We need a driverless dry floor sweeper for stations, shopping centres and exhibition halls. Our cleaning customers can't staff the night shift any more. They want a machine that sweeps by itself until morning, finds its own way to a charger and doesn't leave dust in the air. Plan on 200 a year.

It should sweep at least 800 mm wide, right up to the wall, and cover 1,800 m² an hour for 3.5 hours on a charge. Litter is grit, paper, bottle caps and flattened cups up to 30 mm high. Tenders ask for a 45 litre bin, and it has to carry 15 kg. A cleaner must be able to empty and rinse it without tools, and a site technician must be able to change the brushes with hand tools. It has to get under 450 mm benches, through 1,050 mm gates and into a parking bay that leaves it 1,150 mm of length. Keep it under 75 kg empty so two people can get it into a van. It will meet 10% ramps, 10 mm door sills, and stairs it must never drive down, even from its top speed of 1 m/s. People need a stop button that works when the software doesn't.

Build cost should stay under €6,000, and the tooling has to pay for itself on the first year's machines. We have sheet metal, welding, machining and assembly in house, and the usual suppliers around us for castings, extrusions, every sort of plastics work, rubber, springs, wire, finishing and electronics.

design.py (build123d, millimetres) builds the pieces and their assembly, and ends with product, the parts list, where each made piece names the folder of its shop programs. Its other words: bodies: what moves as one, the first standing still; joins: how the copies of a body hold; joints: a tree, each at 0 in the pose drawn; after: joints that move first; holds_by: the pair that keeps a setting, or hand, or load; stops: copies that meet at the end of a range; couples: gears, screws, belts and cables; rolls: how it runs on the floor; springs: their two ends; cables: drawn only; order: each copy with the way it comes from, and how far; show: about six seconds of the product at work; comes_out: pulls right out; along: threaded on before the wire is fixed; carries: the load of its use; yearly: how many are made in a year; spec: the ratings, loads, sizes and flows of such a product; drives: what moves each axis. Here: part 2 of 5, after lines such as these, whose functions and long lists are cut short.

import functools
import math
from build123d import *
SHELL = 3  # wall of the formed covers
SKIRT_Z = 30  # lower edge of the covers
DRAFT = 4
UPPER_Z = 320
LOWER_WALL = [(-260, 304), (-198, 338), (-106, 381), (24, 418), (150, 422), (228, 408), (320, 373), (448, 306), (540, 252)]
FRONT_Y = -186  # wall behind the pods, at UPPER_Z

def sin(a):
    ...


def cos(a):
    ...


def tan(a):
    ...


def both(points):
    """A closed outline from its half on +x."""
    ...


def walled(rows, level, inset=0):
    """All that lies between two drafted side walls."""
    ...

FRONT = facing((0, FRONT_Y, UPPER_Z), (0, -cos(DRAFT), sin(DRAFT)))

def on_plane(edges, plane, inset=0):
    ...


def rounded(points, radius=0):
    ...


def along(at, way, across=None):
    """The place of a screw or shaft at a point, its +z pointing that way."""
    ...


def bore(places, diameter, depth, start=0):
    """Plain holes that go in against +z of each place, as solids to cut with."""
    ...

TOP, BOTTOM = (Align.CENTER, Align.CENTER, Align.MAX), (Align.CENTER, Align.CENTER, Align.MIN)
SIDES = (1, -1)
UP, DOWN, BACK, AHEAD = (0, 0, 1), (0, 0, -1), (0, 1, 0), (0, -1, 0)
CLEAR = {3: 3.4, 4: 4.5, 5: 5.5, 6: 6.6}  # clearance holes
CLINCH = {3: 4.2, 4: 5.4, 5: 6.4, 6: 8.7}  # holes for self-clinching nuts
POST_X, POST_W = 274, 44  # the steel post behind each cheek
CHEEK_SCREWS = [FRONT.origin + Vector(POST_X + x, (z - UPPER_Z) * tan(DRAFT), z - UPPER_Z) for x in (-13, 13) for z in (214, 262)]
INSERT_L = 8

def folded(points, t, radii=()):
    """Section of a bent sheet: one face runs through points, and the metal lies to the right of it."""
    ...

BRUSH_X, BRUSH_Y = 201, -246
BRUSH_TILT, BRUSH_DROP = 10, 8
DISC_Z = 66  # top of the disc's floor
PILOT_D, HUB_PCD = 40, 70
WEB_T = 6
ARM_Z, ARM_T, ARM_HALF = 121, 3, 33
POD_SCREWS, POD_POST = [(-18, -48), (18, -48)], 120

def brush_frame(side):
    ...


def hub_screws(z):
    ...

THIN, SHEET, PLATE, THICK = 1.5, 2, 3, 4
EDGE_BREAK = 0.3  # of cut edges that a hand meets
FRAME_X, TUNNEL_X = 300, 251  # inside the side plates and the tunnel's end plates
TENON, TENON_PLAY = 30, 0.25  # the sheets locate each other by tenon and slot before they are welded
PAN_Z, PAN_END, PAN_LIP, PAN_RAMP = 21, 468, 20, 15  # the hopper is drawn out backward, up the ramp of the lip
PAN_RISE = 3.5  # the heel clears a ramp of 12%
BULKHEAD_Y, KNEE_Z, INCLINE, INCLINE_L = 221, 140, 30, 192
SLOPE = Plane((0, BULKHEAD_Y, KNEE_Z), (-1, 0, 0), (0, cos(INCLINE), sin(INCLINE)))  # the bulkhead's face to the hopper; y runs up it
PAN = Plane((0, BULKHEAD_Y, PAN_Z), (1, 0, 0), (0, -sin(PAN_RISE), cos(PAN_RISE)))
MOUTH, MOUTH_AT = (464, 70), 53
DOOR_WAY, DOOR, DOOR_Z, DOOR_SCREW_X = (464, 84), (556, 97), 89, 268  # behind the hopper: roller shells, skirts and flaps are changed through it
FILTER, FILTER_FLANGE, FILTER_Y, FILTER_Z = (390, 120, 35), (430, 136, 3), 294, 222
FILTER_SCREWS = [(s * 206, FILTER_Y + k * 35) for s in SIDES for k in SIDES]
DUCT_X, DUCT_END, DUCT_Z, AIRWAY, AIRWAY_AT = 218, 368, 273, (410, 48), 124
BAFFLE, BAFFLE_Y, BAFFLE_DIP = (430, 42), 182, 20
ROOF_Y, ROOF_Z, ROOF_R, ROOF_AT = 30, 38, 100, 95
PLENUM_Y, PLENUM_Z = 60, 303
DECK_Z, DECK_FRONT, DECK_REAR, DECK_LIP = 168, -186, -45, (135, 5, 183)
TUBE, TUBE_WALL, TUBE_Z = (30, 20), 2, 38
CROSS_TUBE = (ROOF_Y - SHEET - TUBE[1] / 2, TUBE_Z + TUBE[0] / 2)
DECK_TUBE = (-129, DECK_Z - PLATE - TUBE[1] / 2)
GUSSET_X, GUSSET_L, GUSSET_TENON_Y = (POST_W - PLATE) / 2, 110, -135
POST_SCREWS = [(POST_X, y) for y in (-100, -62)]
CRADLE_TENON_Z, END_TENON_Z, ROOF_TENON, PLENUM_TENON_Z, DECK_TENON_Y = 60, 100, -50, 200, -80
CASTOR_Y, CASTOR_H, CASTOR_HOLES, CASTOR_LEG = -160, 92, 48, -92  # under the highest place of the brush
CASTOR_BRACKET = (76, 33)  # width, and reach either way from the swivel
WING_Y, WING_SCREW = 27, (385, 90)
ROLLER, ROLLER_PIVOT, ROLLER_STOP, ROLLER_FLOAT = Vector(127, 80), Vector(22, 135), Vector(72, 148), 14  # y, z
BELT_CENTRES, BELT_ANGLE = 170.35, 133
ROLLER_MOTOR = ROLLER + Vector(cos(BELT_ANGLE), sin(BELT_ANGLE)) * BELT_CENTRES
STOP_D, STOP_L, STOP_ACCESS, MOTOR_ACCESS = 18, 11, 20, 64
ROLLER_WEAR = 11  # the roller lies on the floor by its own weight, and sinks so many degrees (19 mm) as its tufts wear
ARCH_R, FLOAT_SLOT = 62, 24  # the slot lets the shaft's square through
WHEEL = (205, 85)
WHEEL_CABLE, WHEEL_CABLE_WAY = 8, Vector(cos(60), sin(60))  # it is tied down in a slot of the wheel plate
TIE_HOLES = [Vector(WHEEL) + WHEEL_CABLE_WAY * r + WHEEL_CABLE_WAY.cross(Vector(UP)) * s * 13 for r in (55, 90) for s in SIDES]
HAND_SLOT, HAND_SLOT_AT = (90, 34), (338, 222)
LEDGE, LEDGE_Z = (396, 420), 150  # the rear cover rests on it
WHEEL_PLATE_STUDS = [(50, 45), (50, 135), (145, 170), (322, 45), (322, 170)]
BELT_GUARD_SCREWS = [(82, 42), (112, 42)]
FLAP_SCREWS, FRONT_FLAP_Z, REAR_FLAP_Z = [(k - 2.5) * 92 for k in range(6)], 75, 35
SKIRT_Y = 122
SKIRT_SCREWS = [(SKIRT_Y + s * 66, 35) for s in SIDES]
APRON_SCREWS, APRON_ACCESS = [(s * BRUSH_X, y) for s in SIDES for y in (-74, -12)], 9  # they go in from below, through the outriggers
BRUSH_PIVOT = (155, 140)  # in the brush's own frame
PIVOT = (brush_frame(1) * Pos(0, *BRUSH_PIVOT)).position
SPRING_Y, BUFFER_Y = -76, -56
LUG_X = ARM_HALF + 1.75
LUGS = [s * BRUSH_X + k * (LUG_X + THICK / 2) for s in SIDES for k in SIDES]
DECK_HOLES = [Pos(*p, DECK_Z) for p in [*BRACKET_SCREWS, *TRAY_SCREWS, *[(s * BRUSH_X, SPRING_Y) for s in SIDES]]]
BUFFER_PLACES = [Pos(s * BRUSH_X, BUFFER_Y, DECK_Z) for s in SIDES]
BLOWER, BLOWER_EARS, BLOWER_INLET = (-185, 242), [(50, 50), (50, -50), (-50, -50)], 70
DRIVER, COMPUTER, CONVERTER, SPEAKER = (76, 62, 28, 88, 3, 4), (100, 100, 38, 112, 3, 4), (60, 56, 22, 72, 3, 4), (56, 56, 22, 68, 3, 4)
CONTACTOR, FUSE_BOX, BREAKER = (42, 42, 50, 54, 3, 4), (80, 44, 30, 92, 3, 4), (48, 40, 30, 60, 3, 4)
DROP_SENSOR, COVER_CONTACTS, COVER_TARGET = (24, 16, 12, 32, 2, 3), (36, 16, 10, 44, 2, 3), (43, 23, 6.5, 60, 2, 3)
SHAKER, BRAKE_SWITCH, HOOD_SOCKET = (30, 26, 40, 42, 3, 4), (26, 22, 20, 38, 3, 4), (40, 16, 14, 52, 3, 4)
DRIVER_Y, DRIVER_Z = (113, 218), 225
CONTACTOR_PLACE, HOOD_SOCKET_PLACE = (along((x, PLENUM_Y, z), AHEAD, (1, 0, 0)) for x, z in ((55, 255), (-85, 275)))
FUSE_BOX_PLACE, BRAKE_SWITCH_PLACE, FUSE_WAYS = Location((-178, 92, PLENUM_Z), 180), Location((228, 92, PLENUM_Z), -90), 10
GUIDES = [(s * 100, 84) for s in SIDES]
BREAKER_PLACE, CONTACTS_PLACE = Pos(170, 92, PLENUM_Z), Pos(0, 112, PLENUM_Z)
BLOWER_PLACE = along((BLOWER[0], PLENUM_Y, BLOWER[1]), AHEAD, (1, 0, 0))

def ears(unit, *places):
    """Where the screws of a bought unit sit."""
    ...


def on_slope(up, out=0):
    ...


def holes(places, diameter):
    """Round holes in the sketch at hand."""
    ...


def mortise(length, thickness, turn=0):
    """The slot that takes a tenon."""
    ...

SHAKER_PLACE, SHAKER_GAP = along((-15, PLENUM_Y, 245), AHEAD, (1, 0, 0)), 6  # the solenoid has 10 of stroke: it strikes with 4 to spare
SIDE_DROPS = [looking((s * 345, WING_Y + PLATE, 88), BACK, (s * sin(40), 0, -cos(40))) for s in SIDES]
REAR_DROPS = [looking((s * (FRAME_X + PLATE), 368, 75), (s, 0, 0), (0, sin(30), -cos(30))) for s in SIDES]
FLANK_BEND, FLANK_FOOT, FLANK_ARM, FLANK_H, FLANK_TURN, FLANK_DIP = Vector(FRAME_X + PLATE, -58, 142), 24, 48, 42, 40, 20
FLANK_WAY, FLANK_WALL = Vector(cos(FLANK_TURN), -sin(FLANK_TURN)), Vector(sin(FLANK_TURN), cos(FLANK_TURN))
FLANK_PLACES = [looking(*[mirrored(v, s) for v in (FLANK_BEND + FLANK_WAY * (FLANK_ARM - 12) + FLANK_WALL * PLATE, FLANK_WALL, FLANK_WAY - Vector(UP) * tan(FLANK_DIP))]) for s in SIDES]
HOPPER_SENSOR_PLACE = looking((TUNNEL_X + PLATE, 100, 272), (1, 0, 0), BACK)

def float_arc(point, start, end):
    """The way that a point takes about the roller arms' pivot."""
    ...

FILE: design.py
def make_side_plate():
    with BuildPart() as plate:
        with BuildSketch(Plane.YZ):
            foot, (back, end) = PAN_Z - SHEET - 2, LEDGE
            add(rounded([(-168, 140), (2, 140), (2, 120), (20, 120), (20, 95), (2, 77), (2, foot), (260, foot), (end, SKIRT_Z), (end, LEDGE_Z), (back, LEDGE_Z), (back, 262), (-60, 262), (-168, 205)], 6))
            with Locations(ROLLER):  # way in for shaft, bearing, pulley and belt
                Circle(ARCH_R, mode=Mode.SUBTRACT)
                Rectangle(2 * ARCH_R, 80, align=(Align.CENTER, Align.MAX), mode=Mode.SUBTRACT)
            with Locations(HAND_SLOT_AT):  # to pull or sling the robot, with cover and hopper off
                SlotOverall(*HAND_SLOT, mode=Mode.SUBTRACT)
            add([holes([ROLLER_PIVOT], 12), holes([ROLLER_MOTOR], MOTOR_ACCESS), holes([ROLLER_STOP], STOP_ACCESS), holes(WHEEL_PLATE_STUDS, 6), holes(TIE_HOLES, CLEAR[5])], mode=Mode.SUBTRACT)
            add(holes([(y + s * DRIVER[3] / 2, DRIVER_Z) for y in DRIVER_Y for s in SIDES], DRIVER[5]), mode=Mode.SUBTRACT)
            add(holes([(p.position.Y, p.position.Z) for p in ears(DROP_SENSOR, REAR_DROPS[0])], 3), mode=Mode.SUBTRACT)
            add([Pos(CROSS_TUBE) * mortise(*TUBE, 90), Pos(DECK_TUBE) * mortise(*TUBE), Pos(DECK_TENON_Y, DECK_Z - PLATE / 2) * mortise(TENON, PLATE),
                 Pos(BULKHEAD_Y - SHEET / 2, CRADLE_TENON_Z) * mortise(TENON, SHEET, 90), Pos(WING_Y + PLATE / 2, WING_SCREW[1]) * mortise(TENON, PLATE, 90)], mode=Mode.SUBTRACT)
        extrude(amount=PLATE)
    return plate.part


def bent_cradle():
    """The bulkhead behind the roller, and the pan that the hopper stands in."""
    with BuildPart() as cradle:
        heel = PAN_Z + (PAN_END - BULKHEAD_Y) * tan(PAN_RISE)
        section = folded([on_slope(INCLINE_L), (BULKHEAD_Y, KNEE_Z), (BULKHEAD_Y, PAN_Z), (PAN_END, heel), (PAN_END + PAN_LIP, heel + PAN_LIP * tan(PAN_RAMP))], SHEET)
        extrude(Plane.YZ.offset(-FRAME_X) * section, 2 * FRAME_X, dir=(1, 0, 0))
        extrude(rounded(both([(FRAME_X, 100), (FRAME_X, 415), (250, PAN_END - 8), (250, 500)])), 320, dir=UP, mode=Mode.INTERSECT)
        with Locations(*[(s * (TUNNEL_X + PLATE + 30), 170, KNEE_Z - 12) for s in SIDES]):
            Box(60, 120, 200, align=BOTTOM, mode=Mode.SUBTRACT)
        with Locations((0, BULKHEAD_Y - SHEET / 2, CRADLE_TENON_Z)):
            Box(2 * (FRAME_X + PLATE), SHEET, TENON)
        with BuildSketch(SLOPE):
            for size, up in ((MOUTH, MOUTH_AT), (AIRWAY, AIRWAY_AT)):
                with Locations((0, up)):
                    RectangleRounded(*size, 10)
            add([Pos(s * (DUCT_X - THIN / 2), AIRWAY_AT) * mortise(TENON, THIN, 90) for s in SIDES])
        extrude(amount=-SHEET, mode=Mode.SUBTRACT)
        with BuildSketch(Plane.XZ.offset(-BULKHEAD_Y)):
            with Locations((0, DOOR_Z)):
                RectangleRounded(*DOOR_WAY, 15)
            add(holes([(s * DOOR_SCREW_X, DOOR_Z) for s in SIDES], CLINCH[4]))
        extrude(amount=SHEET, mode=Mode.SUBTRACT)
        with BuildSketch(PAN):
            with Locations((0, 120)), GridLocations(260, 0, 2, 1):
                RectangleRounded(220, 140, 20)
        extrude(amount=-SHEET, mode=Mode.SUBTRACT)
        add(bore([along((x, BULKHEAD_Y, REAR_FLAP_Z), BACK) for x in FLAP_SCREWS], CLEAR[4], SHEET), mode=Mode.SUBTRACT)
        for side in SIDES:
            extrude(Plane.XZ.offset(-BULKHEAD_Y) * Pos(side * (TUNNEL_X + PLATE / 2), END_TENON_Z) * mortise(TENON, PLATE, 90), SHEET, dir=AHEAD, mode=Mode.SUBTRACT)
    return cradle.part


def make_cradle():
    with BuildPart() as cradle:
        add(bent_cradle())
        pan = [e for inset in (0, SHEET) for e in on_plane(cradle.edges(), PAN, inset) if e.length < FRAME_X]
        lip = cradle.edges().filter_by(Axis.X).sort_by(Axis.Y)[-2:]
        chamfer([*pan, *lip], EDGE_BREAK)
    return cradle.part


def make_roller_door():
    with BuildPart() as door:
        with BuildSketch(Plane.XZ):
            RectangleRounded(*DOOR, 5)
            add(holes([(s * DOOR_SCREW_X, 0) for s in SIDES], CLEAR[4]), mode=Mode.SUBTRACT)
        extrude(amount=-SHEET)
    return door.part


def duct_section():
    return folded(both([(DUCT_X, FILTER_Z), (DUCT_X, DUCT_Z)])[::-1], THIN)


def make_filter_hood():
    """Top and sides of the filter's housing; under it the clean air goes forward to the plenum."""
    with BuildPart() as hood:
        extrude(Plane.XZ.offset(-DUCT_END) * duct_section(), DUCT_END - PLENUM_Y, dir=AHEAD)
        with BuildSketch(Plane.YZ):
            Polygon((bulkhead_back(FILTER_Z), FILTER_Z), (DUCT_END, FILTER_Z), (DUCT_END, DUCT_Z), *[(bulkhead_back(DUCT_Z - 3 * THIN), z) for z in (DUCT_Z, DUCT_Z - 3 * THIN)], align=None)
            with Locations(Location(on_slope(AIRWAY_AT), INCLINE)):
                Rectangle(2 * SHEET, TENON)
        extrude(amount=DUCT_X, both=True, mode=Mode.INTERSECT)
        with Locations((0, bulkhead_back(DUCT_Z - THIN), DUCT_Z)):  # between the bends it reaches on to the bulkhead
            Box(2 * (DUCT_X - 3 * THIN), 10, THIN, align=(Align.CENTER, Align.MIN, Align.MAX))
    return hood.part


def make_filter_seat():
    """Floor and back of the filter's housing."""
    half, top = DUCT_X - THIN, DUCT_Z - THIN
    with BuildPart() as seat:
        extrude(Plane.YZ * folded([(DUCT_END, top), (DUCT_END, FILTER_Z), (bulkhead_back(FILTER_Z), FILTER_Z)], THIN), half, both=True)
        fillet(seat.edges().filter_by(Axis.Y).group_by(Axis.Z)[-1], 2)
        with BuildSketch(Plane.XY.offset(FILTER_Z)):
            with Locations((0, FILTER_Y)):
                RectangleRounded(FILTER[0] + 2, FILTER[1] + 2, 4)
            add(holes(FILTER_SCREWS, CLINCH[4]))
        extrude(amount=THIN, mode=Mode.SUBTRACT)
    return seat.part


def make_baffle():
    """Under the filter's seat: it turns the stream of dirt down into the hopper, clear of the pleats."""
    with BuildPart() as baffle:
        with BuildSketch():
            RectangleRounded(*BAFFLE, 2, align=(Align.CENTER, Align.MIN))
        extrude(amount=-THIN)
    return baffle.part


def roof_corner():
    y, z = on_slope(ROOF_AT, -SHEET)
    return z - (y - ROOF_Y) * tan(INCLINE)


def rolled_roof():
    with BuildPart() as roof:
        section = folded([on_slope(ROOF_AT, -SHEET), (ROOF_Y, roof_corner()), (ROOF_Y, ROOF_Z)], SHEET, [ROOF_R])
        extrude(Plane.YZ.offset(-TUNNEL_X) * section, 2 * TUNNEL_X, dir=(1, 0, 0))
        add(bore([along((x, ROOF_Y, FRONT_FLAP_Z), BACK) for x in FLAP_SCREWS], CLEAR[4], SHEET), mode=Mode.SUBTRACT)
        with Locations(*[(s * BRUSH_X, ROOF_Y - SHEET / 2, ROOF_Z) for s in SIDES]):  # tabs that close the outriggers' ends, and take a kerb's blow
            Box(TUBE[0], SHEET, TUBE[1], align=TOP)
        with Locations(SLOPE.location * Pos(0, ROOF_AT + SHEET / 2, ROOF_TENON)):
            Box(2 * (TUNNEL_X + PLATE), SHEET, TENON)
    return roof.part


def make_roof():
    with BuildPart() as roof:
        add(rolled_roof())
        chamfer(roof.edges().filter_by(Plane.XZ).filter_by_position(Axis.Z, 0, ROOF_Z + EDGE_BREAK), EDGE_BREAK)
    return roof.part


def bulkhead_back(z):
    return BULKHEAD_Y - (z - KNEE_Z) * tan(INCLINE)


def bulkhead_front(z):
    return bulkhead_back(z) - SHEET / cos(INCLINE)


def make_end_plate():
    with BuildPart() as plate:
        with BuildSketch(Plane.YZ):
            front, rear, top = ROOF_Y - SHEET, BULKHEAD_Y - SHEET, PLENUM_Z + 2
            add(rounded([(front, PAN_Z), (rear, PAN_Z), (rear, KNEE_Z - SHEET * tan(INCLINE / 2)), (bulkhead_front(top), top), (PLENUM_Y - 4, top), (PLENUM_Y - 4, 165), (42, 148), (front, 105)], 3))
            SlotArc(float_arc(ROLLER, -ROLLER_WEAR, ROLLER_FLOAT), FLOAT_SLOT, mode=Mode.SUBTRACT)
            add([holes([ROLLER_STOP], CLINCH[5]), holes(SKIRT_SCREWS, CLINCH[4]), holes([(p.position.Y, p.position.Z) for p in ears(DROP_SENSOR, HOPPER_SENSOR_PLACE)], 3)], mode=Mode.SUBTRACT)
            add([Pos(on_slope(ROOF_AT + SHEET / 2, ROOF_TENON)) * mortise(TENON, SHEET, INCLINE), Pos(PLENUM_Y + SHEET / 2, PLENUM_TENON_Z) * mortise(TENON, SHEET, 90)], mode=Mode.SUBTRACT)
            with Locations((rear, END_TENON_Z)):
                Rectangle(2 * SHEET, TENON)
        extrude(amount=PLATE)
    return plate.part


def make_plenum():
    centre = roof_corner() - ROOF_R * tan(45 - INCLINE / 2)
    foot = centre + math.sqrt((ROOF_R + SHEET) ** 2 - (ROOF_Y + ROOF_R - PLENUM_Y - SHEET) ** 2)
    with BuildPart() as plenum:
        section = folded([(PLENUM_Y, foot), (PLENUM_Y, PLENUM_Z), (bulkhead_front(PLENUM_Z), PLENUM_Z)], SHEET)
        extrude(Plane.YZ.offset(-TUNNEL_X) * section, 2 * TUNNEL_X, dir=(1, 0, 0))
        with Locations((0, PLENUM_Y + SHEET / 2, PLENUM_TENON_Z)):
            Box(2 * (TUNNEL_X + PLATE), SHEET, TENON)
        add(bore([BLOWER_PLACE], BLOWER_INLET, SHEET), mode=Mode.SUBTRACT)
        add(bore([BLOWER_PLACE * Pos(p) for p in BLOWER_EARS], CLINCH[4], SHEET), mode=Mode.SUBTRACT)
        for unit, place in ((CONTACTOR, CONTACTOR_PLACE), (FUSE_BOX, FUSE_BOX_PLACE), (BREAKER, BREAKER_PLACE), (COVER_CONTACTS, CONTACTS_PLACE),
                            (SHAKER, SHAKER_PLACE), (BRAKE_SWITCH, BRAKE_SWITCH_PLACE), (HOOD_SOCKET, HOOD_SOCKET_PLACE)):
            add(bore(ears(unit, place), CLINCH[unit[5]], unit[4] + SHEET), mode=Mode.SUBTRACT)
        add([*bore([SHAKER_PLACE], 12, SHEET), *bore([Pos(*p, PLENUM_Z) for p in GUIDES], 6, SHEET)], mode=Mode.SUBTRACT)
    return plenum.part


def behind_front(z):
    return FRONT_Y + (z - UPPER_Z) * tan(DRAFT) + SHELL / cos(DRAFT), z


def make_deck():
    under, (half, lip_y, lip_z) = DECK_Z - PLATE, DECK_LIP
    with BuildPart() as deck:
        with BuildSketch(Plane.XY.offset(under)):
            Polygon(*both([(62, -214), (75, DECK_FRONT), (FRAME_X, DECK_FRONT), (FRAME_X, DECK_REAR), (half + 38, DECK_REAR), (half, -20)]), align=None)
        extrude(amount=PLATE)
        extrude(Plane.YZ.offset(-half) * folded([(lip_y, lip_z), (lip_y, under), (-20, under)], PLATE), 2 * half, dir=(1, 0, 0))
        with Locations((0, DECK_TENON_Y, under)):
            Box(2 * (FRAME_X + PLATE), TENON, PLATE, align=BOTTOM)
        for x in LUGS:
            extrude(Pos(x, PIVOT.Y, under) * mortise(TENON, THICK, 90), PLATE, dir=UP, mode=Mode.SUBTRACT)
        add(bore([Pos(s * x, y, DECK_Z) for s in SIDES for x, y in POST_SCREWS], CLEAR[6], PLATE), mode=Mode.SUBTRACT)
        add([*bore(DECK_HOLES, CLINCH[5], PLATE), *bore(BUFFER_PLACES, CLINCH[4], PLATE)], mode=Mode.SUBTRACT)
        with BuildSketch(Plane((0, -85, under))):
            with GridLocations(120, 0, 2, 1):
                RectangleRounded(90, 110, 15)
        extrude(amount=PLATE, mode=Mode.SUBTRACT)
    return deck.part


def make_cheek_post():
    """It is screwed to hood and cheek on the bench, and to the deck from below."""
    with BuildPart() as post:
        section = folded([(POST_SCREWS[-1][1] + 13, DECK_Z), behind_front(DECK_Z), behind_front(CHEEK_SCREWS[1].Z + 12)], PLATE)
        extrude(Plane.YZ * section, POST_W / 2, both=True)
        add(bore([along(p - Vector(POST_X, 0, 0), FRONT.z_dir) for p in CHEEK_SCREWS], CLEAR[5], SHELL + PLATE + 1), mode=Mode.SUBTRACT)
        add(bore([Pos(x - POST_X, y, DECK_Z + PLATE) for x, y in POST_SCREWS], CLINCH[6], PLATE), mode=Mode.SUBTRACT)
        for side in SIDES:
            extrude(Pos(side * GUSSET_X, GUSSET_TENON_Y, DECK_Z) * mortise(TENON, PLATE, 90), PLATE, dir=UP, mode=Mode.SUBTRACT)
    return post.part


def make_gusset():
    """Two of them make a channel of each post that carries a cheek."""
    top, foot = CHEEK_SCREWS[1].Z + 10, DECK_Z + PLATE
    (low, _), (high, _) = (behind_front(z) for z in (foot + 5, top))
    back = PLATE / cos(DRAFT)
    with BuildPart() as gusset:
        with BuildSketch(Plane.YZ):
            Polygon((low + back, foot + 5), (low + back + 5, foot), (low + GUSSET_L, foot), (low + GUSSET_L, foot + 8), (high + back + 12, top), (high + back, top), align=None)
            with Locations((GUSSET_TENON_Y, foot)):
                Rectangle(TENON, 2 * PLATE - 1)
        extrude(amount=PLATE / 2, both=True)
    return gusset.part


def tube_section(width, height):
    with BuildSketch() as section:
        RectangleRounded(width, height, 1.5 * TUBE_WALL)
        RectangleRounded(width - 2 * TUBE_WALL, height - 2 * TUBE_WALL, 0.5 * TUBE_WALL, mode=Mode.SUBTRACT)
    return section.sketch


def make_cross_tube():
    with BuildPart() as tube:
        extrude(Plane.YZ * tube_section(*TUBE[::-1]), FRAME_X + PLATE, both=True)
    return tube.part


def make_outrigger():
    with BuildPart() as tube:
        extrude(Plane.XZ.offset(SHEET - ROOF_Y) * tube_section(*TUBE), ROOF_Y - SHEET - CASTOR_LEG, dir=AHEAD)
        for side, d in zip(SIDES, (CLEAR[4], APRON_ACCESS)):
            add(bore([along((0, y, side * TUBE[1] / 2), (0, 0, side)) for x, y in APRON_SCREWS if x > 0], d, TUBE_WALL), mode=Mode.SUBTRACT)
    return tube.part


def make_castor_bracket():
    """It slopes down behind the castor, between the wheel's swing and the tufts."""
    width, reach = CASTOR_BRACKET
    with BuildPart() as bracket:
        section = folded([(CASTOR_LEG, TUBE_Z - TUBE[1]), (CASTOR_LEG, CASTOR_H - (CASTOR_LEG - CASTOR_Y - reach)), (CASTOR_Y + reach, CASTOR_H), (CASTOR_Y - reach, CASTOR_H)], THICK)
        extrude(Plane.YZ * section, width / 2, both=True)
        fillet(bracket.edges().filter_by(Axis.Z).group_by(Axis.Y)[0], 6)
        with Locations((0, CASTOR_Y, CASTOR_H)), GridLocations(CASTOR_HOLES, CASTOR_HOLES, 2, 2):
            Cylinder(2.5, THICK, align=BOTTOM, mode=Mode.SUBTRACT)
        extrude(Plane.XZ.offset(-CASTOR_LEG) * Pos(0, TUBE_Z - TUBE[1] / 2) * mortise(*TUBE), THICK, dir=BACK, mode=Mode.SUBTRACT)  # it straddles the outrigger
    return bracket.part


def make_flank_bracket():
    """It has holes for either side, and is turned over for the right."""
    with BuildPart() as bracket:
        section = folded([tuple(p)[:2] for p in (FLANK_WAY * FLANK_ARM, Vector(), Vector(0, FLANK_FOOT))], PLATE)
        extrude(section, FLANK_H / 2, both=True)
        screws = bore([Pos(-FLANK_BEND) * place for place in ears(DROP_SENSOR, FLANK_PLACES[0])], 3, DROP_SENSOR[4] + PLATE)
        add([*screws, *[screw.mirror(Plane.XY) for screw in screws]], mode=Mode.SUBTRACT)
    return bracket.part


def make_lug():
    """Drilled loose; each pair is welded on a mandrel, and the pin has 0.25 of play."""
    with BuildPart() as lug:
        with BuildSketch(Plane.YZ) as shape:
            Polygon((-22, DECK_Z - PIVOT.Z), (22, DECK_Z - PIVOT.Z), (12, 13), (-12, 13), align=None)
            fillet(shape.vertices().group_by(Axis.Y)[-1], 10)
            Circle(5.1, mode=Mode.SUBTRACT)
            with Locations((0, DECK_Z - PIVOT.Z)):
                Rectangle(TENON, 2 * PLATE - 1)
        extrude(amount=THICK / 2, both=True)
    return lug.part


def make_wing():
    x, z = WING_SCREW[0] - FRAME_X - PLATE, WING_SCREW[1]
    with BuildPart() as wing:
        with BuildSketch(Plane.XZ) as shape:
            Polygon((0, z - 28), (x + 13, z - 13), (x + 13, z + 13), (0, z + 22), align=None)
            fillet(shape.vertices().group_by(Axis.X)[-1], 6)
            add([holes([(x, z)], CLEAR[6]), holes([(p.position.X - FRAME_X - PLATE, p.position.Z) for p in ears(DROP_SENSOR, SIDE_DROPS[0])], 3)], mode=Mode.SUBTRACT)
            with Locations((0, z)):
                Rectangle(2 * PLATE, TENON)
        extrude(amount=PLATE / 2, both=True)
    return wing.part


def make_hood_block_left():
    x, z = WING_SCREW
    with BuildPart() as block:
        with Locations((x + 17, WING_Y - 15, z)):
            Box(56, 30, 36)
        chamfer(block.edges().filter_by(Axis.X), 1)
        add(walled(LOWER_WALL, SKIRT_Z, SHELL + 0.05), mode=Mode.INTERSECT)
        add(bore([along((x, WING_Y, z), BACK)], 6, INSERT_L + 2), mode=Mode.SUBTRACT)
    return block.part


def make_hood_block_right():
    return mirror(make_hood_block_left(), Plane.YZ)


def make_cover_block_left():
    """Glued into the rear cover's corner; its slot drops over the side plate's ledge."""
    (back, end), middle = LEDGE, FRAME_X + PLATE / 2
    with BuildPart() as block:
        with Locations((FRAME_X - 10, back + 4, LEDGE_Z - 16)):
            Box(50, end - back - 4, 56, align=Align.MIN)
        chamfer(block.edges().filter_by(Axis.X), 1)
        add(walled(LOWER_WALL, SKIRT_Z, SHELL + 0.05), mode=Mode.INTERSECT)
        extrude(Plane((middle, back, LEDGE_Z), (1, 0, 0), AHEAD) * rounded(both([(2.2, 0), (2.2, -7), (6.5, -16)])), end - back, dir=BACK, mode=Mode.SUBTRACT)
    return block.part


def make_cover_block_right():
    return mirror(make_cover_block_left(), Plane.YZ)


# ---------------------------------------------------------------- apron, flaps and skirts
RUBBER, HEM_Z, STRIP = 3, 2, 14
CURTAIN, CURTAIN_HEM, CURTAIN_SLIT_Z = 1, 8, 60  # the front flap: a bottle cap swings its fingers back, and the roof keeps them from swinging forward
APRON_Z, APRON_X = TUBE_Z, 133  # litter to 38 high passes under apron and cross tube; the castors swing beside it
APRON_BAY = (72, -178)  # half width and end of the bay in which the tufts of the two brushes rise from the floor


def make_apron():
    with BuildPart() as apron:
        with BuildSketch(Plane.XY.offset(APRON_Z)):
            add(rounded(both([APRON_BAY, (APRON_BAY[0], -285), (APRON_X, -285), (APRON_X, CASTOR_LEG + 9), (BRUSH_X + TUBE[0] / 2, CASTOR_LEG + 9), (BRUSH_X + TUBE[0] / 2, 4)]), 6))
            add(holes(APRON_SCREWS, CLINCH[4]), mode=Mode.SUBTRACT)
        extrude(amount=SHEET)
    return apron.part


def flap(half, screw_z, hem, thickness, slits):
    with BuildPart() as sheet:
        with BuildSketch(Plane.XZ):
            add(rounded(both([(half, hem), (half, screw_z + STRIP / 2)])))
            add(holes([(x, screw_z) for x in FLAP_SCREWS], CLEAR[4]), mode=Mode.SUBTRACT)
            if slits:
                with GridLocations(2 * TUNNEL_X / (slits + 1), 0, slits, 1):
                    SlotCenterToCenter(2 * CURTAIN_SLIT_Z, 3, rotation=90, mode=Mode.SUBTRACT)
        extrude(amount=-thickness)
    return sheet.part


def make_front_flap():
    return flap(TUNNEL_X - RUBBER - 1, FRONT_FLAP_Z, CURTAIN_HEM, CURTAIN, 19)


def make_rear_flap():
    return flap(TUNNEL_X - 1, REAR_FLAP_Z, HEM_Z, RUBBER, 0)


def make_flap_strip():
    with BuildPart() as strip:
        with BuildSketch(Plane.XZ):
            RectangleRounded(2 * FLAP_SCREWS[-1] + 30, STRIP, 2)
            add(holes([(x, 0) for x in FLAP_SCREWS], 4), mode=Mode.SUBTRACT)
        extrude(amount=-PLATE)
    return strip.part


def make_side_skirt():
    with BuildPart() as sheet:
        with BuildSketch(Plane.YZ):
            top = SKIRT_SCREWS[0][1] + STRIP / 2
            add(rounded([(ROOF_Y + 12, HEM_Z), (BULKHEAD_Y - 6, HEM_Z), (BULKHEAD_Y - 6, top), (ROOF_Y + 2, top), (ROOF_Y + 2, 14)], 2))
            add(holes(SKIRT_SCREWS, CLEAR[4]), mode=Mode.SUBTRACT)
        extrude(amount=RUBBER)
    return sheet.part


def make_skirt_strip():
    with BuildPart() as strip:
        with BuildSketch(Plane.YZ):
            with Locations((SKIRT_Y, SKIRT_SCREWS[0][1])):
                RectangleRounded(170, STRIP, 2)
            add(holes(SKIRT_SCREWS, CLEAR[4]), mode=Mode.SUBTRACT)
        extrude(amount=SHEET)
    return strip.part


# ---------------------------------------------------------------- drive wheels
WHEEL_PLATE_T, WHEEL_PILOT, WHEEL_PCD, WHEEL_SCREWS = 5, 30, 56, 6
WHEEL_X = FRAME_X + PLATE + WHEEL_PLATE_T
WHEEL_PLATE = [(37, 148), (37, 32), (335, 32), (335, 184), (76, 184)]  # y, z
PULLEY_GUARD = [(33, 243), (-27, 243), (-27, 175)]  # the left plate's ear shuts the window beside the roller motor's pulley
TYRE_W, TYRE_GAP, RIM_R = 50, 7, 68
BELT_GUARD_Y, BELT_GUARD_TAB, BELT_GUARD_Z, BELT_GUARD_T = (33, 217), (68, 186), 16.5, THIN
BELT_BAY_X, BELT_SHIELD_KNEE = TUNNEL_X + 17, 115
WHEEL_GUARD, WHEEL_GUARD_H = [(WHEEL_X, 38), (WHEEL_X, 64), (410, 120), (402, 200), (371, 294), (WHEEL_X, 302), (WHEEL_X, 334)], 24  # in plan, 5 inside the skirt
WHEEL_GUARD_STUDS = [WHEEL_PLATE_STUDS[0], WHEEL_PLATE_STUDS[3]]
SUNK = {5: (11.2, 3.1)}  # ISO 10642 heads


def turned(points):
    """A solid of revolution about z from its half section."""
    with BuildPart() as part:
        revolve(Plane.XZ * rounded(points), Axis.Z)
    return part.part


def countersinks(places, size):
    across, deep = SUNK[size]
    sink = turned([(0, 0), (across / 2, 0), (CLEAR[size] / 2, (CLEAR[size] - across) / 2), (CLEAR[size] / 2, -2 * deep), (0, -2 * deep)])
    return [place * sink for place in places]


def wheel_holes():
    return [(WHEEL_PCD / 2 * sin(360 * k / WHEEL_SCREWS), WHEEL_PCD / 2 * cos(360 * k / WHEEL_SCREWS)) for k in range(WHEEL_SCREWS)]


def wheel_plate(outline):
    """Carries the wheel, and closes the side plate's arch."""
    with BuildPart() as plate:
        with BuildSketch(Plane.YZ.offset(FRAME_X + PLATE)):
            add(rounded(outline, 8))
            add([holes(WHEEL_PLATE_STUDS, CLEAR[6]), holes([WHEEL], WHEEL_PILOT + 0.2), holes(TIE_HOLES, CLEAR[5]), holes(BELT_GUARD_SCREWS, 4)], mode=Mode.SUBTRACT)
            SlotCenterPoint(Vector(WHEEL) + WHEEL_CABLE_WAY * 70, WHEEL, WHEEL_CABLE + 1, mode=Mode.SUBTRACT)
        extrude(amount=WHEEL_PLATE_T)
        add(countersinks([along((FRAME_X + PLATE, WHEEL[0] + u, WHEEL[1] + v), (-1, 0, 0)) for u, v in wheel_holes()], 5), mode=Mode.SUBTRACT)
    return plate.part


def make_wheel_plate_left():
    return wheel_plate(WHEEL_PLATE + PULLEY_GUARD)


def make_wheel_plate_right():
    return mirror(wheel_plate(WHEEL_PLATE), Plane.YZ)


def make_wheel_guard():
    """A bow round the tyre: hood and rear cover lie against it when they are pushed in."""
    with BuildPart() as guard:
        extrude(folded(WHEEL_GUARD, PLATE), WHEEL_GUARD_H / 2, both=True)
        add(bore([along((WHEEL_X + PLATE, y, 0), (1, 0, 0)) for y, _ in WHEEL_GUARD_STUDS], CLEAR[6], PLATE), mode=Mode.SUBTRACT)
    return guard.part


def make_belt_guard():
    """Closes the belt's bay from below."""
    inner, (front, rear), (first, last) = BELT_BAY_X, BELT_GUARD_Y, BELT_GUARD_TAB
    with BuildPart() as guard:
        extrude(Plane.YZ.offset(inner) * folded([(front, TUBE_Z), (front, BELT_GUARD_Z), (rear, BELT_GUARD_Z)], BELT_GUARD_T), FRAME_X - 2 - inner, dir=(1, 0, 0))
        extrude(Plane.XZ.offset(-first) * folded([(inner, BELT_GUARD_Z), (WHEEL_X, BELT_GUARD_Z), (WHEEL_X, BELT_GUARD_SCREWS[0][1] + 9)], BELT_GUARD_T), last - first, dir=BACK)
        add(bore([along((WHEEL_X + BELT_GUARD_T, *p), (1, 0, 0)) for p in BELT_GUARD_SCREWS], CLEAR[4], BELT_GUARD_T), mode=Mode.SUBTRACT)
    return guard.part


def make_belt_shield():
    """Closes the belt's bay in front, from the cross tube up to the deck."""
    foot = ROOF_Y - SHEET
    with BuildPart() as shield:
        extrude(Plane.YZ.offset(BELT_BAY_X) * folded([(foot, TUBE_Z + TUBE[0] / 2), (foot, BELT_SHIELD_KNEE), (DECK_REAR + 4, DECK_Z - 5)], SHEET), FRAME_X - BELT_BAY_X, dir=(1, 0, 0))
    return shield.part


def make_hub_stator():
    """Flange, axle, brake and wound stack of the hub motor."""
    with BuildPart() as stator:
        add(turned([(0, -4), (WHEEL_PILOT / 2 - 0.5, -4), (WHEEL_PILOT / 2, -3.5), (WHEEL_PILOT / 2, 0), (36, 0), (36, 6), (12.5, 6), (12.5, 14), (34, 14), (34, 24), (58, 24), (58, 46), (40, 46), (40, 38),
                    (10, 38), (10, 52), (0, 52)]))
        Box(36, WHEEL_CABLE + 0.6, 4.5, align=(Align.MIN, Align.CENTER, Align.MAX))  # outlet of the cable
        add(bore([Pos(*p, 6) for p in wheel_holes()], 5, 6), mode=Mode.SUBTRACT)
    return stator.part


def make_hub_rotor():
    a, b = TYRE_GAP, TYRE_GAP + TYRE_W
    with BuildPart() as rotor:
        add(turned([(12.55, a), (RIM_R, a), (RIM_R, b - 2), (RIM_R - 6, b - 2), (RIM_R - 8, b - 4), (24, b - 4), (20, b), (0, b), (0, 53), (10.05, 53), (10.05, 42), (18, 42), (18, 49), (59, 49), (59, a + 4),
                    (22, a + 4), (22, 13), (12.55, 13)]))
    return rotor.part


def make_tyre():
    with BuildPart() as tyre:
        with BuildSketch(Plane.XZ) as section:
            with Locations((RIM_R, TYRE_GAP)):
                Rectangle(WHEEL[1] - RIM_R, TYRE_W, align=(Align.MIN, Align.MIN))
            fillet(section.vertices().group_by(Axis.X)[-1], 8)
            with Locations(*[(WHEEL[1], TYRE_GAP + TYRE_W / 2 + s * 8) for s in SIDES]):
                Rectangle(5, 3, mode=Mode.SUBTRACT)
        revolve()
    return tyre.part


# ---------------------------------------------------------------- castors
CASTOR_D, CASTOR_W, CASTOR_TRAIL, CASTOR_HUB = 75, 24, 24, 29
CASTOR_AXLE = Location((-CASTOR_TRAIL, 0, CASTOR_D / 2 - CASTOR_H), (90, 0, 0))


def make_castor_plate():
    with BuildPart() as plate:
        with BuildSketch():
            RectangleRounded(60, 60, 5)
            with GridLocations(CASTOR_HOLES, CASTOR_HOLES, 2, 2):
                Circle(CLEAR[5] / 2, mode=Mode.SUBTRACT)
        extrude(amount=-2)
        add(turned([(0, -1), (14.4, -1), (14.4, -2), (18.4, -5.9), (4, -5.9), (4, -12.2), (5.8, -12.2), (3.6, -14), (0, -14)]))  # upper race and king pin
    return plate.part


def make_castor_fork():
    with BuildPart() as fork:
        with BuildSketch(Plane.YZ):
            with Locations((0, -10 - CASTOR_H)):
                RectangleRounded(CASTOR_HUB + 4, 2 * CASTOR_H, 5)
                RectangleRounded(CASTOR_HUB, 2 * CASTOR_H - 4, 3, mode=Mode.SUBTRACT)
        extrude(amount=CASTOR_D, both=True)
        extrude(Plane.XZ * rounded([(-20, -4), (20, -4), (20, -18), (-20, -66), (-35, -61)], 5), CASTOR_D, both=True, mode=Mode.INTERSECT)
        add(turned([(0, -10), (20, -10), (18.4, -6), (0, -6)]))  # lower race
        Cylinder(4.1, 40, mode=Mode.SUBTRACT)
        with Locations(CASTOR_AXLE):
            Cylinder(3, CASTOR_HUB + 7)
            with Locations(*[(0, 0, s * (CASTOR_HUB / 2 + 3)) for s in SIDES]):
                Cylinder(5, 2)
    return fork.part


def make_castor_wheel():
    with BuildPart() as wheel:
        with Locations(CASTOR_AXLE):
            Cylinder(CASTOR_D / 2, CASTOR_W)
            fillet(wheel.edges().filter_by(GeomType.CIRCLE), 3)
            with Locations(*[(0, 0, s * CASTOR_W / 2) for s in SIDES]):
                Cylinder(CASTOR_D / 2 - 10, 12, mode=Mode.SUBTRACT)
            Cylinder(7.4, CASTOR_HUB - 0.4)
            Cylinder(3.1, CASTOR_HUB, mode=Mode.SUBTRACT)
    return wheel.part


# ---------------------------------------------------------------- main roller and its drive
ROLLER_L, ROLLER_CORE, ROLLER_ROWS, ROLLER_TUFTS, ROLLER_V = 480, 44, 6, 12, 20  # four half shells, two in its length
SQUARE, JOURNAL, COLLAR = 16, 15, 20
FELT, FELT_W, FELT_ARC = 6, 44, (-16, 25)  # the seals that cover the float slots
ROLLER_ARM_X = TUNNEL_X + PLATE + FELT + 0.5
BEARING_X = ROLLER_ARM_X + THICK
TIGHT, FREE = 0.01, 0.02  # on the diameter: a bearing's seat m5, and what slides into a hub
SLIDING = 0.01  # a housing H7: the outer rings stand still, and slide in
BEARINGS = {6001: (12, 17.1, 28, 8), 6002: (15, 20.4, 32, 9)}  # bore, over the inner ring, outside, width
CAP_D, CAP_L, CAP_PILOT, CAP_SPIGOT, CAP_PCD, CAP_SEAT = 60, 11, 38, 2.5, 48, 6
CAP_HOLES = [(CAP_PCD / 2 * cos(a), CAP_PCD / 2 * sin(a)) for a in (90, 210, 330)]
PULLEY_X, PULLEY_L, PULLEY_HUB_L, PULLEY_FLANGE = BEARING_X + 3, 28, 8, 1.5  # the motor's pulley, whose flanges guide the belt
PULLEY_FACE, BELT_X = PULLEY_L - PULLEY_HUB_L - 2 * PULLEY_FLANGE, PULLEY_X + (PULLEY_HUB_L + PULLEY_L) / 2
PULLEY_SEAT, PULLEY_END, SHAFT_THREAD = BEARING_X + BEARINGS[6002][3], BELT_X + PULLEY_FACE / 2, 13  # the roller's pulley is clamped against the bearing's inner ring
PITCH, BELT_W, BELT_TEETH, MOTOR_TEETH, ROLLER_TEETH = 5, 15, 100, 14, 48  # HTD 5M
LAND, BELT_BACK, GROOVE_DEPTH = 0.57, 1.17, 2.16
BELT_TOOTH = [(-1.8, 0), (-1.4, 1), (-0.6, 1.9), (0.6, 1.9), (1.4, 1), (1.8, 0)]
ROLLER_KEY, ROLLER_KEY_X = (5, 14, 3), PULLEY_SEAT + 10  # DIN 6885: width, length, depth of its seat
ROLLER_SHELLS, SHELL_SCREWS, ROLLER_SEAT = [s * ROLLER_L / 4 for s in SIDES], [s * 100 for s in SIDES], 17
ROLLER_PINS = [shell + screw for shell in ROLLER_SHELLS for screw in SHELL_SCREWS]
SHAFT_ENDS = (-BEARING_X - CAP_L, PULLEY_END - 1)
CROSS_D, CROSS_L, CROSS_THREAD = 16, 2 * FRAME_X - 3, 16
CROSS_BAR, CROSS_FLAT = 18, 7  # its shoulders space the arms, and its flats clock them
BLDC_D, BLDC_L, BLDC_PILOT, BLDC_PCD, BLDC_SHAFT, BELT_SLACK = 57, 110, 25, 47, (8, 35), 4
BLDC_HOLES = [(BLDC_PCD / 2 * cos(a), BLDC_PCD / 2 * sin(a)) for a in (0, 90, 180, 270)]  # none lies behind a run of the belt
BELT_WAY = (0, -cos(BELT_ANGLE), -sin(BELT_ANGLE))

def make_roller_arm():
    free = math.degrees(1 / (ROLLER_STOP - ROLLER_PIVOT).length) - 0.02
    with BuildSketch() as eye:
        Circle(CROSS_D / 2 + 0.1)
        split(bisect_by=Plane.YZ.offset(CROSS_FLAT + 0.05), keep=Keep.BOTTOM)
    with BuildPart() as arm:
        with BuildSketch(Plane.YZ):
            add(rounded([(5, 119), (36, 119), (97, 49), (162, 49), (162, 104), (44, 242), (-24, 242), (-24, 175), (5, 150)], 14))
            add(Pos(ROLLER_PIVOT) * eye.sketch, mode=Mode.SUBTRACT)
            add([holes([ROLLER], CAP_PILOT + 0.2), holes([ROLLER + Vector(p) for p in CAP_HOLES], 4)], mode=Mode.SUBTRACT)
            SlotArc(float_arc(ROLLER_STOP, free - ROLLER_FLOAT, ROLLER_WEAR - free), STOP_D + 2, mode=Mode.SUBTRACT)
            with Locations(Location(ROLLER_MOTOR, BELT_ANGLE)):  # the motor slides to tension the belt
                SlotCenterToCenter(BELT_SLACK, BLDC_PILOT + 0.3, mode=Mode.SUBTRACT)
                with Locations(*BLDC_HOLES):
                    SlotCenterToCenter(BELT_SLACK, CLEAR[4], mode=Mode.SUBTRACT)
        extrude(amount=THICK)
    return arm.part


def make_roller_seal():
    """Glued to the arm, it slides over the end plate's slot and keeps the grit from belt and floor."""
    with BuildPart() as seal:
        with BuildSketch(Plane.YZ):
            SlotArc(float_arc(ROLLER, *FELT_ARC), FELT_W)
            add(holes([ROLLER], FLOAT_SLOT - 1), mode=Mode.SUBTRACT)
        extrude(amount=FELT)
    return seal.part


def cross_section(side):
    """One end of the cross shaft, from its face to the shoulder."""
    r, end = CROSS_D / 2, side * CROSS_L / 2
    return [(r - 0.5, end), (r, end - side * 0.5), (r, side * ROLLER_ARM_X), (CROSS_BAR / 2, side * ROLLER_ARM_X)]


def make_cross_shaft():
    end = CROSS_L / 2
    with BuildPart() as shaft:
        add(turned([(0, -end), *cross_section(-1), *cross_section(1)[::-1], (0, end)]))
        with Locations(*[(CROSS_FLAT + CROSS_D / 2, 0, s * (end + ROLLER_ARM_X) / 2) for s in SIDES]):
            Box(CROSS_D, CROSS_D, end - ROLLER_ARM_X, mode=Mode.SUBTRACT)
        add(tapped([along((0, 0, s * end), (0, 0, s)) for s in SIDES], 8, CROSS_THREAD), mode=Mode.SUBTRACT)
    return shaft.part


PITCHES = {3: 0.5, 4: 0.7, 5: 0.8, 6: 1, 8: 1.25}


def tapped(places, size, depth):
    """Blind threads, with the drill's run-out below them."""
    core, floor = (size - PITCHES[size]) / 2, depth + 3 * PITCHES[size]
    hole = turned([(0, 0), (size / 2, 0), (size / 2, -depth), (core, -depth), (core, -floor), (0, -floor - core * tan(31))])
    return [place * hole for place in places]


def make_roller_stop():
    """It stands in the arm's slot, and ends the roller's float both ways."""
    with BuildPart() as stop:
        Cylinder(STOP_D / 2, STOP_L, align=BOTTOM)
        chamfer(stop.edges().filter_by(GeomType.CIRCLE), 0.5)
        add(bore([Pos(0, 0, STOP_L)], CLEAR[5], STOP_L), mode=Mode.SUBTRACT)
    return stop.part


def key_seat(key, radius):
    """A closed keyway in a shaft along z, on its +x side."""
    width, length, depth = key
    with BuildPart() as seat:
        with BuildSketch(Plane.YZ.offset(radius - depth)):
            SlotOverall(length, width, rotation=90)
        extrude(amount=width)
    return seat.part


def keyway_reach(key, shaft):
    return shaft / 2 + key[0] - key[2] + 0.3


def journal_section(side):
    """One end of the roller's shaft, from its face to the square."""
    end, seat, r = SHAFT_ENDS[side > 0], (JOURNAL + TIGHT) / 2, (JOURNAL - FREE) / 2
    step = side * (BEARING_X + BEARINGS[6002][3] + 0.5)
    return [(r - 0.5, end), (r, end - side * 0.5), (r, step + side * 0.5), (seat, step), (seat, side * BEARING_X), (COLLAR / 2, side * BEARING_X), (COLLAR / 2, side * ROLLER_L / 2)]


def make_roller_shaft():
    (low, high), r, core = SHAFT_ENDS, JOURNAL / 2, ROLLER_L / 2
    with BuildPart() as shaft:
        with BuildSketch(Plane.XY.offset(low)):
            Rectangle(SQUARE, SQUARE)
        extrude(amount=high - low)
        add(turned([(0, low), *journal_section(-1), (SQUARE, -core), (SQUARE, core), *journal_section(1)[::-1], (0, high)]), mode=Mode.INTERSECT)
        add(Pos(0, 0, ROLLER_KEY_X) * key_seat(ROLLER_KEY, r), mode=Mode.SUBTRACT)
        add(bore([along((SQUARE / 2, 0, z), (1, 0, 0)) for z in ROLLER_PINS], 5, SQUARE), mode=Mode.SUBTRACT)
        add(tapped([along((0, 0, high), UP)], 6, SHAFT_THREAD), mode=Mode.SUBTRACT)
    return shaft.part


def make_roller_half():
    """A bought half shell. Each row stands a third of a pitch on from the last, so that the tufts leave no lane; the ends of each V lead, and draw the grit off the end plates."""
    length, r = ROLLER_L / 2, ROLLER_CORE / 2
    step, rows = length / ROLLER_TUFTS, ROLLER_ROWS // 2
    tuft = Pos(r - 2, 0, 0) * Rot(0, 90, 0) * turned([(0, 0), (3, 0), (6, ROLLER.Y - r + 1.7), (0, ROLLER.Y - r + 1.7)])
    spots = [(row, (k + 0.5 + row / rows) * step - length / 2) for row in (-1, 0, 1) for k in range(ROLLER_TUFTS)]
    with BuildPart() as roller:
        Cylinder(r, length - 0.4)
        split(bisect_by=Plane.YZ.offset(0.3))
        add([Location((0, 0, z), 360 * row / ROLLER_ROWS + ROLLER_V * (0.5 - 2 * abs(z) / length)) * tuft for row, z in spots])
        Box(SQUARE, SQUARE + 0.3, length, mode=Mode.SUBTRACT)
        seats = [along((ROLLER_SEAT, 0, z), (1, 0, 0)) for z in SHELL_SCREWS]
        add([*bore(seats, CLEAR[5], ROLLER_SEAT), *bore(seats, 9.5, 0, r - ROLLER_SEAT)], mode=Mode.SUBTRACT)
    return roller.part


def cap_section():
    outside, width = BEARINGS[6002][2] + SLIDING, BEARINGS[6002][3] + 0.3  # with end float
    return [(outside / 2 + 0.5, -CAP_SPIGOT), (CAP_PILOT / 2 - 0.5, -CAP_SPIGOT), (CAP_PILOT / 2, 0.5 - CAP_SPIGOT), (CAP_PILOT / 2, 0), (CAP_D / 2, 0), (CAP_D / 2, CAP_L - 0.5), (CAP_D / 2 - 0.5, CAP_L),
            (13.5, CAP_L), (13.5, width), (outside / 2, width), (outside / 2, 0.5 - CAP_SPIGOT)]


def make_bearing_cap():
    with BuildPart() as cap:
        add(turned(cap_section()))
        seats = [Pos(*p, CAP_SEAT) for p in CAP_HOLES]
        add([*bore(seats, CLEAR[4], CAP_SEAT), *bore(seats, 8, 0, CAP_L - CAP_SEAT)], mode=Mode.SUBTRACT)
    return cap.part


def make_roller_motor():
    with BuildPart() as motor:
        Cylinder(BLDC_D / 2, BLDC_L, align=TOP)
        chamfer(motor.edges().filter_by(GeomType.CIRCLE), 1)
        with BuildSketch(Plane.XY.offset(-14), Plane.XY.offset(20 - BLDC_L)):  # joints of the end shields
            Circle(BLDC_D / 2)
            Circle(BLDC_D / 2 - 0.6, mode=Mode.SUBTRACT)
        extrude(amount=1, mode=Mode.SUBTRACT)
        Cylinder(BLDC_PILOT / 2, 2, align=BOTTOM)
        add([*bore([Pos(p) for p in BLDC_HOLES], 4, 9), *bore([Pos()], BLDC_SHAFT[0] + 0.1, 20, 2)], mode=Mode.SUBTRACT)
    return motor.part


def flatted_shaft(diameter, out, flat, inside):
    with BuildPart() as shaft:
        with Locations((0, 0, out)):
            Cylinder(diameter / 2, out + inside, align=TOP)
        chamfer(shaft.edges().group_by(Axis.Z)[-1], 0.4)
        with Locations((diameter - 1, 0, out)):
            Box(diameter, diameter, flat, align=TOP, mode=Mode.SUBTRACT)
    return shaft.part


def make_roller_motor_shaft():
    return flatted_shaft(*BLDC_SHAFT, 29, 20)


def pitch_radius(teeth):
    return teeth * PITCH / (2 * math.pi)


def belt_point(s, out):
    """The point that lies s along the belt from the top of the motor's pulley, and that far outside its pitch line."""
    small, large = pitch_radius(MOTOR_TEETH), pitch_radius(ROLLER_TEETH)
    lean = math.asin((large - small) / BELT_CENTRES)
    run, wrap = BELT_CENTRES * math.cos(lean), large * (math.pi + 2 * lean)
    if s < run:
        centre, radius, turn, on = 0, small, math.pi / 2 + lean, s
    elif s < 2 * run + wrap:
        centre, radius, turn, on = BELT_CENTRES, large, math.pi / 2 + lean - min(s - run, wrap) / large, max(s - run - wrap, 0)
    else:
        centre, radius, turn, on = 0, small, -math.pi / 2 - lean - (s - 2 * run - wrap) / small, 0
    return centre + (radius + out) * math.cos(turn) + on * math.sin(turn), (radius + out) * math.sin(turn) - on * math.cos(turn)


def make_belt():
    small, large = pitch_radius(MOTOR_TEETH) + BELT_BACK, pitch_radius(ROLLER_TEETH) + BELT_BACK
    lean = math.degrees(math.asin((large - small) / BELT_CENTRES))
    a, b = (-small * sin(lean), small * cos(lean)), (BELT_CENTRES - large * sin(lean), large * cos(lean))
    with BuildPart() as belt:
        with BuildSketch(Plane.XY.offset(-BELT_W / 2)):
            with BuildLine():
                Line(a, b)
                ThreePointArc(b, (BELT_CENTRES + large, 0), (b[0], -b[1]))
                Line((b[0], -b[1]), (a[0], -a[1]))
                ThreePointArc((a[0], -a[1]), (-small, 0), a)
            make_face()
            add(rounded([belt_point((k + 0.5) * PITCH + u, -LAND - deep) for k in range(BELT_TEETH) for u, deep in BELT_TOOTH][::-1]), mode=Mode.SUBTRACT)
        extrude(amount=BELT_W)
    return belt.part


def toothed(teeth, tooth_at):
    """The section of an HTD pulley, whose grooves meet the belt's tooth at that place."""
    r = pitch_radius(teeth) - LAND
    x, y = belt_point((tooth_at + 0.5) * PITCH, 0)
    with BuildSketch() as groove:
        Polygon((0.3, 1.9), (-GROOVE_DEPTH, 1.4), (-GROOVE_DEPTH, -1.4), (0.3, -1.9), align=None)
        fillet(groove.vertices().sort_by(Axis.X)[:2], 1.2)
    with BuildSketch() as section:
        Circle(r)
        with PolarLocations(r, teeth, math.degrees(math.atan2(y, x - BELT_CENTRES * (teeth == ROLLER_TEETH)))):
            add(groove.sketch, mode=Mode.SUBTRACT)
    return section.sketch


def make_motor_pulley():
    with BuildPart() as wheel:
        Cylinder(8.5, PULLEY_HUB_L, align=BOTTOM)
        with Locations((0, 0, PULLEY_HUB_L), (0, 0, PULLEY_L - PULLEY_FLANGE)):
            Cylinder(pitch_radius(MOTOR_TEETH) - LAND + 2.4, PULLEY_FLANGE, align=BOTTOM)
        extrude(Pos(0, 0, PULLEY_HUB_L + PULLEY_FLANGE) * toothed(MOTOR_TEETH, BELT_TEETH - 3), PULLEY_FACE, dir=UP)
        Cylinder(BLDC_SHAFT[0] / 2, PULLEY_L, align=BOTTOM, mode=Mode.SUBTRACT)
        add(bore([along((0, 0, PULLEY_HUB_L / 2), (-1, 0, 0))], 4, 10), mode=Mode.SUBTRACT)
    return wheel.part


def make_roller_pulley():
    """Without flanges: it slides into the slack belt."""
    length = PULLEY_END - PULLEY_SEAT
    with BuildPart() as wheel:
        Cylinder(COLLAR / 2 + 1.5, length, align=BOTTOM)
        chamfer(wheel.edges().group_by(Axis.Z)[0], 1.3)
        extrude(Location((0, 0, length), BELT_ANGLE - 180) * toothed(ROLLER_TEETH, BELT_TEETH // 2), PULLEY_FACE, dir=DOWN)
        Cylinder(JOURNAL / 2, length, align=BOTTOM, mode=Mode.SUBTRACT)
        Box(keyway_reach(ROLLER_KEY, JOURNAL), ROLLER_KEY[0], length, align=(Align.MIN, Align.CENTER, Align.MIN), mode=Mode.SUBTRACT)
    return wheel.part


# ---------------------------------------------------------------- disc brush drives, in the brush's own frame
HUB_Z, HUB_D, HUB_T = DISC_Z - SHELL - WEB_T - 1, 86, 7
SEAL, SEAL_Z = (20, 35, 7), 76  # DIN 3760: shaft, housing, width
SPINDLE_BEARING_Z = SEAL_Z + SEAL[2] + 3
CLIP_Z, CLIP = SPINDLE_BEARING_Z + 2 * BEARINGS[6001][3], (29.4, 1.3, 1.2)  # DIN 472 28: groove, its width, the ring's thickness
HOUSING_D, HOUSING_FLANGE, HOUSING_PCD, HOUSING_RECESS, HOUSING_LIP = 44, (62, 8), 52, (41, 6), 24
HOUSING_SEAT = BEARINGS[6001][2] + SLIDING
SPINDLE_D, SPINDLE_THREAD, SOCKET_D, SOCKET_DEPTH, SET_SCREW_Z, SET_SCREW_WAY = 12, 13, 20, 19, 109, 6.5
SPINDLE_KEY, SPINDLE_KEY_Z = (4, 10, 2.5), 80  # DIN 6885
GEAR_D, GEAR_L, CAN_L, ENCODER_L, GEAR_BOSS, GEAR_PCD, GEAR_SHAFT = 42, 50, 67, 14, 25, 32, (8, 22)
GEAR_HOLES, HOUSING_HOLES = ([(pcd / 2 * cos(a), pcd / 2 * sin(a)) for a in (45, 135, 225, 315)] for pcd in (GEAR_PCD, HOUSING_PCD))
ARM_TOP, ARM_NOSE, ARM_BEND, ARM_TAIL = ARM_Z + ARM_T, -58, 179, 44
TAIL = Location((0, ARM_BEND, ARM_Z), (-BRUSH_TILT, 0, 0))  # underside of the arm's level tail
TAIL_AT = (brush_frame(1) * TAIL).position
SPRING_SEAT = TAIL * Pos(0, SPRING_Y - TAIL_AT.Y, 0)
SPRING_WIRE, SPRING_D, SPRING_COILS, SPRING_FREE, SPRING_L = 1.2, 14, 5, 42, TAIL_AT.Z - DECK_Z
REST_V, REST_L = 92, 25  # the screw that sets the lowest place
BUFFER_D, BUFFER_H, BRUSH_FLOAT = 15, 20, 8
PIN_D, PIN_HEAD, PIN_GROOVE = 9.95, (14, 2), (8, 1.05)  # DIN 6799 8
PIN_GRIP = 2 * (LUG_X + THICK) + 0.6


def make_brush_arm():
    neck, (v, h) = ARM_HALF - 2 * ARM_T, BRUSH_PIVOT
    with BuildPart() as arm:
        tail = (ARM_BEND + ARM_TAIL * cos(BRUSH_TILT), ARM_Z - ARM_TAIL * sin(BRUSH_TILT))
        extrude(Plane.YZ.offset(-neck) * folded([tail, (ARM_BEND, ARM_Z), (ARM_NOSE, ARM_Z)], ARM_T), 2 * neck, dir=(1, 0, 0))
        with BuildPart():  # the ribs, which end in the pivot's ears
            section = folded([(ARM_HALF, h + 20), (ARM_HALF, ARM_Z), (-ARM_HALF, ARM_Z), (-ARM_HALF, h + 20)], ARM_T)
            extrude(Plane.XZ.offset(-ARM_NOSE) * section, v + 14 - ARM_NOSE, dir=BACK)
            ear = rounded([(ARM_NOSE, ARM_Z - 20), (v + 14, ARM_Z - 20), (v + 14, h + 13), (v - 18, h + 13), (v - 34, ARM_Z + 17), (ARM_NOSE, ARM_Z + 17)], 5)
            extrude(Plane.YZ * ear, 40, both=True, mode=Mode.INTERSECT)
        add(bore([along((ARM_HALF, v, h), (1, 0, 0))], 12, 2 * ARM_HALF), mode=Mode.SUBTRACT)
        add(bore([Pos(*p, ARM_TOP) for p in (*GEAR_HOLES, *HOUSING_HOLES, *POD_SCREWS)], CLEAR[4], ARM_T), mode=Mode.SUBTRACT)
        add([*bore([Pos(0, 0, ARM_TOP)], GEAR_BOSS + 0.2, ARM_T), *bore([Pos(0, REST_V, ARM_TOP)], CLINCH[6], ARM_T), *bore([SPRING_SEAT], CLINCH[5], 0, ARM_T)], mode=Mode.SUBTRACT)
    return arm.part


def rest_screw():
    """The place of the screw whose tip stands on the deck when the arm is down."""
    (v, h), tilt = BRUSH_PIVOT, BRUSH_TILT + BRUSH_DROP
    under = PIVOT.Z + (REST_V - v) * sin(tilt) + (ARM_Z - h) * cos(tilt)
    return Pos(0, REST_V, ARM_Z - (under - DECK_Z - 2.4 * sin(tilt)) / cos(tilt) + REST_L)


def pin_section():
    r, end, (head, high), (groove, wide) = PIN_D / 2, PIN_GRIP + 4, PIN_HEAD, PIN_GROOVE
    return [(0, -high), (head / 2, -high), (head / 2, 0), (r, 0), (r, PIN_GRIP), (groove / 2, PIN_GRIP), (groove / 2, PIN_GRIP + wide), (r, PIN_GRIP + wide), (r, end - 1), (r - 1, end), (0, end)]


def make_pivot_pin():
    with BuildPart() as pin:
        add(turned(pin_section()))
    return pin.part


def make_spring():
    with BuildPart() as spring:
        Cylinder(SPRING_D / 2, SPRING_L, align=BOTTOM)
        Cylinder(SPRING_D / 2 - SPRING_WIRE, SPRING_L, align=BOTTOM, mode=Mode.SUBTRACT)
    return spring.part


def make_spindle_housing():
    seat, seal, (flange, thick), (recess, deep) = HOUSING_SEAT / 2, SEAL[1] / 2, HOUSING_FLANGE, HOUSING_RECESS
    with BuildPart() as housing:
        add(turned([(seal + 0.5, SEAL_Z), (HOUSING_D / 2 - 0.5, SEAL_Z), (HOUSING_D / 2, SEAL_Z + 0.5), (HOUSING_D / 2, ARM_Z - thick), (flange / 2, ARM_Z - thick), (flange / 2, ARM_Z), (recess / 2, ARM_Z),
                    (recess / 2, ARM_Z - deep), (seat + 1, ARM_Z - deep), (seat, ARM_Z - deep - 1), (seat, CLIP_Z + CLIP[1]), (CLIP[0] / 2, CLIP_Z + CLIP[1]), (CLIP[0] / 2, CLIP_Z), (seat, CLIP_Z),
                    (seat, SPINDLE_BEARING_Z), (HOUSING_LIP / 2, SPINDLE_BEARING_Z), (HOUSING_LIP / 2, SEAL_Z + SEAL[2]), (seal, SEAL_Z + SEAL[2]), (seal, SEAL_Z + 1)]))
        add(bore([Pos(*p, ARM_Z) for p in HOUSING_HOLES], 4, thick), mode=Mode.SUBTRACT)
        add(bore([along((HOUSING_D / 2, 0, SET_SCREW_Z), (1, 0, 0))], SET_SCREW_WAY, HOUSING_D / 2), mode=Mode.SUBTRACT)  # way in for the set screw
    return housing.part


def spindle_section():
    r, seat, socket, low, top = (SPINDLE_D - FREE) / 2, (SPINDLE_D + TIGHT) / 2, GEAR_SHAFT[0] / 2, HUB_Z + 1, ARM_Z - 1
    return [(0, low), (r - 0.5, low), (r, low + 0.5), (r, SPINDLE_BEARING_Z), (seat, SPINDLE_BEARING_Z + 0.5), (seat, CLIP_Z), (8, CLIP_Z), (8, CLIP_Z + 2), (SOCKET_D / 2, CLIP_Z + 4),
            (SOCKET_D / 2, top), (socket + 0.5, top), (socket, top - 0.5), (socket, top - SOCKET_DEPTH), (0, top - SOCKET_DEPTH - socket * tan(31))]


def make_spindle():
    with BuildPart() as spindle:
        add(turned(spindle_section()))
        add(tapped([along((0, 0, HUB_Z + 1), DOWN)], 6, SPINDLE_THREAD), mode=Mode.SUBTRACT)
        add(Pos(0, 0, SPINDLE_KEY_Z) * key_seat(SPINDLE_KEY, SPINDLE_D / 2), mode=Mode.SUBTRACT)
        add(bore([along((SOCKET_D / 2, 0, SET_SCREW_Z), (1, 0, 0))], 5, SOCKET_D / 2), mode=Mode.SUBTRACT)
    return spindle.part


def hub_section():
    r, pilot, nose, top = SPINDLE_D / 2, PILOT_D / 2, SEAL[0] / 2, SPINDLE_BEARING_Z
    return [(r, HUB_Z), (pilot - 1, HUB_Z), (pilot, HUB_Z + 1), (pilot, DISC_Z), (HUB_D / 2, DISC_Z), (HUB_D / 2, DISC_Z + HUB_T), (nose, DISC_Z + HUB_T), (nose, top - 3), (nose - 1.45, top), (r, top)]


def make_brush_hub():
    with BuildPart() as hub:
        add(turned(hub_section()))
        with Locations((0, 0, HUB_Z)):
            Box(keyway_reach(SPINDLE_KEY, SPINDLE_D), SPINDLE_KEY[0], SPINDLE_BEARING_Z - HUB_Z, align=(Align.MIN, Align.CENTER, Align.MIN), mode=Mode.SUBTRACT)
        add(bore(hub_screws(DISC_Z), 6, HUB_T), mode=Mode.SUBTRACT)
    return hub.part


def make_brush_gearbox():
    with BuildPart() as box:
        Cylinder(GEAR_D / 2, GEAR_L, align=TOP)
        chamfer(box.edges().filter_by(GeomType.CIRCLE), 0.4)
        Cylinder(GEAR_BOSS / 2, 2.5, align=BOTTOM)
        add([*bore([Pos(p) for p in GEAR_HOLES], 4, 8), *bore([Pos()], GEAR_SHAFT[0] + 0.2, 8, 3)], mode=Mode.SUBTRACT)
    return box.part
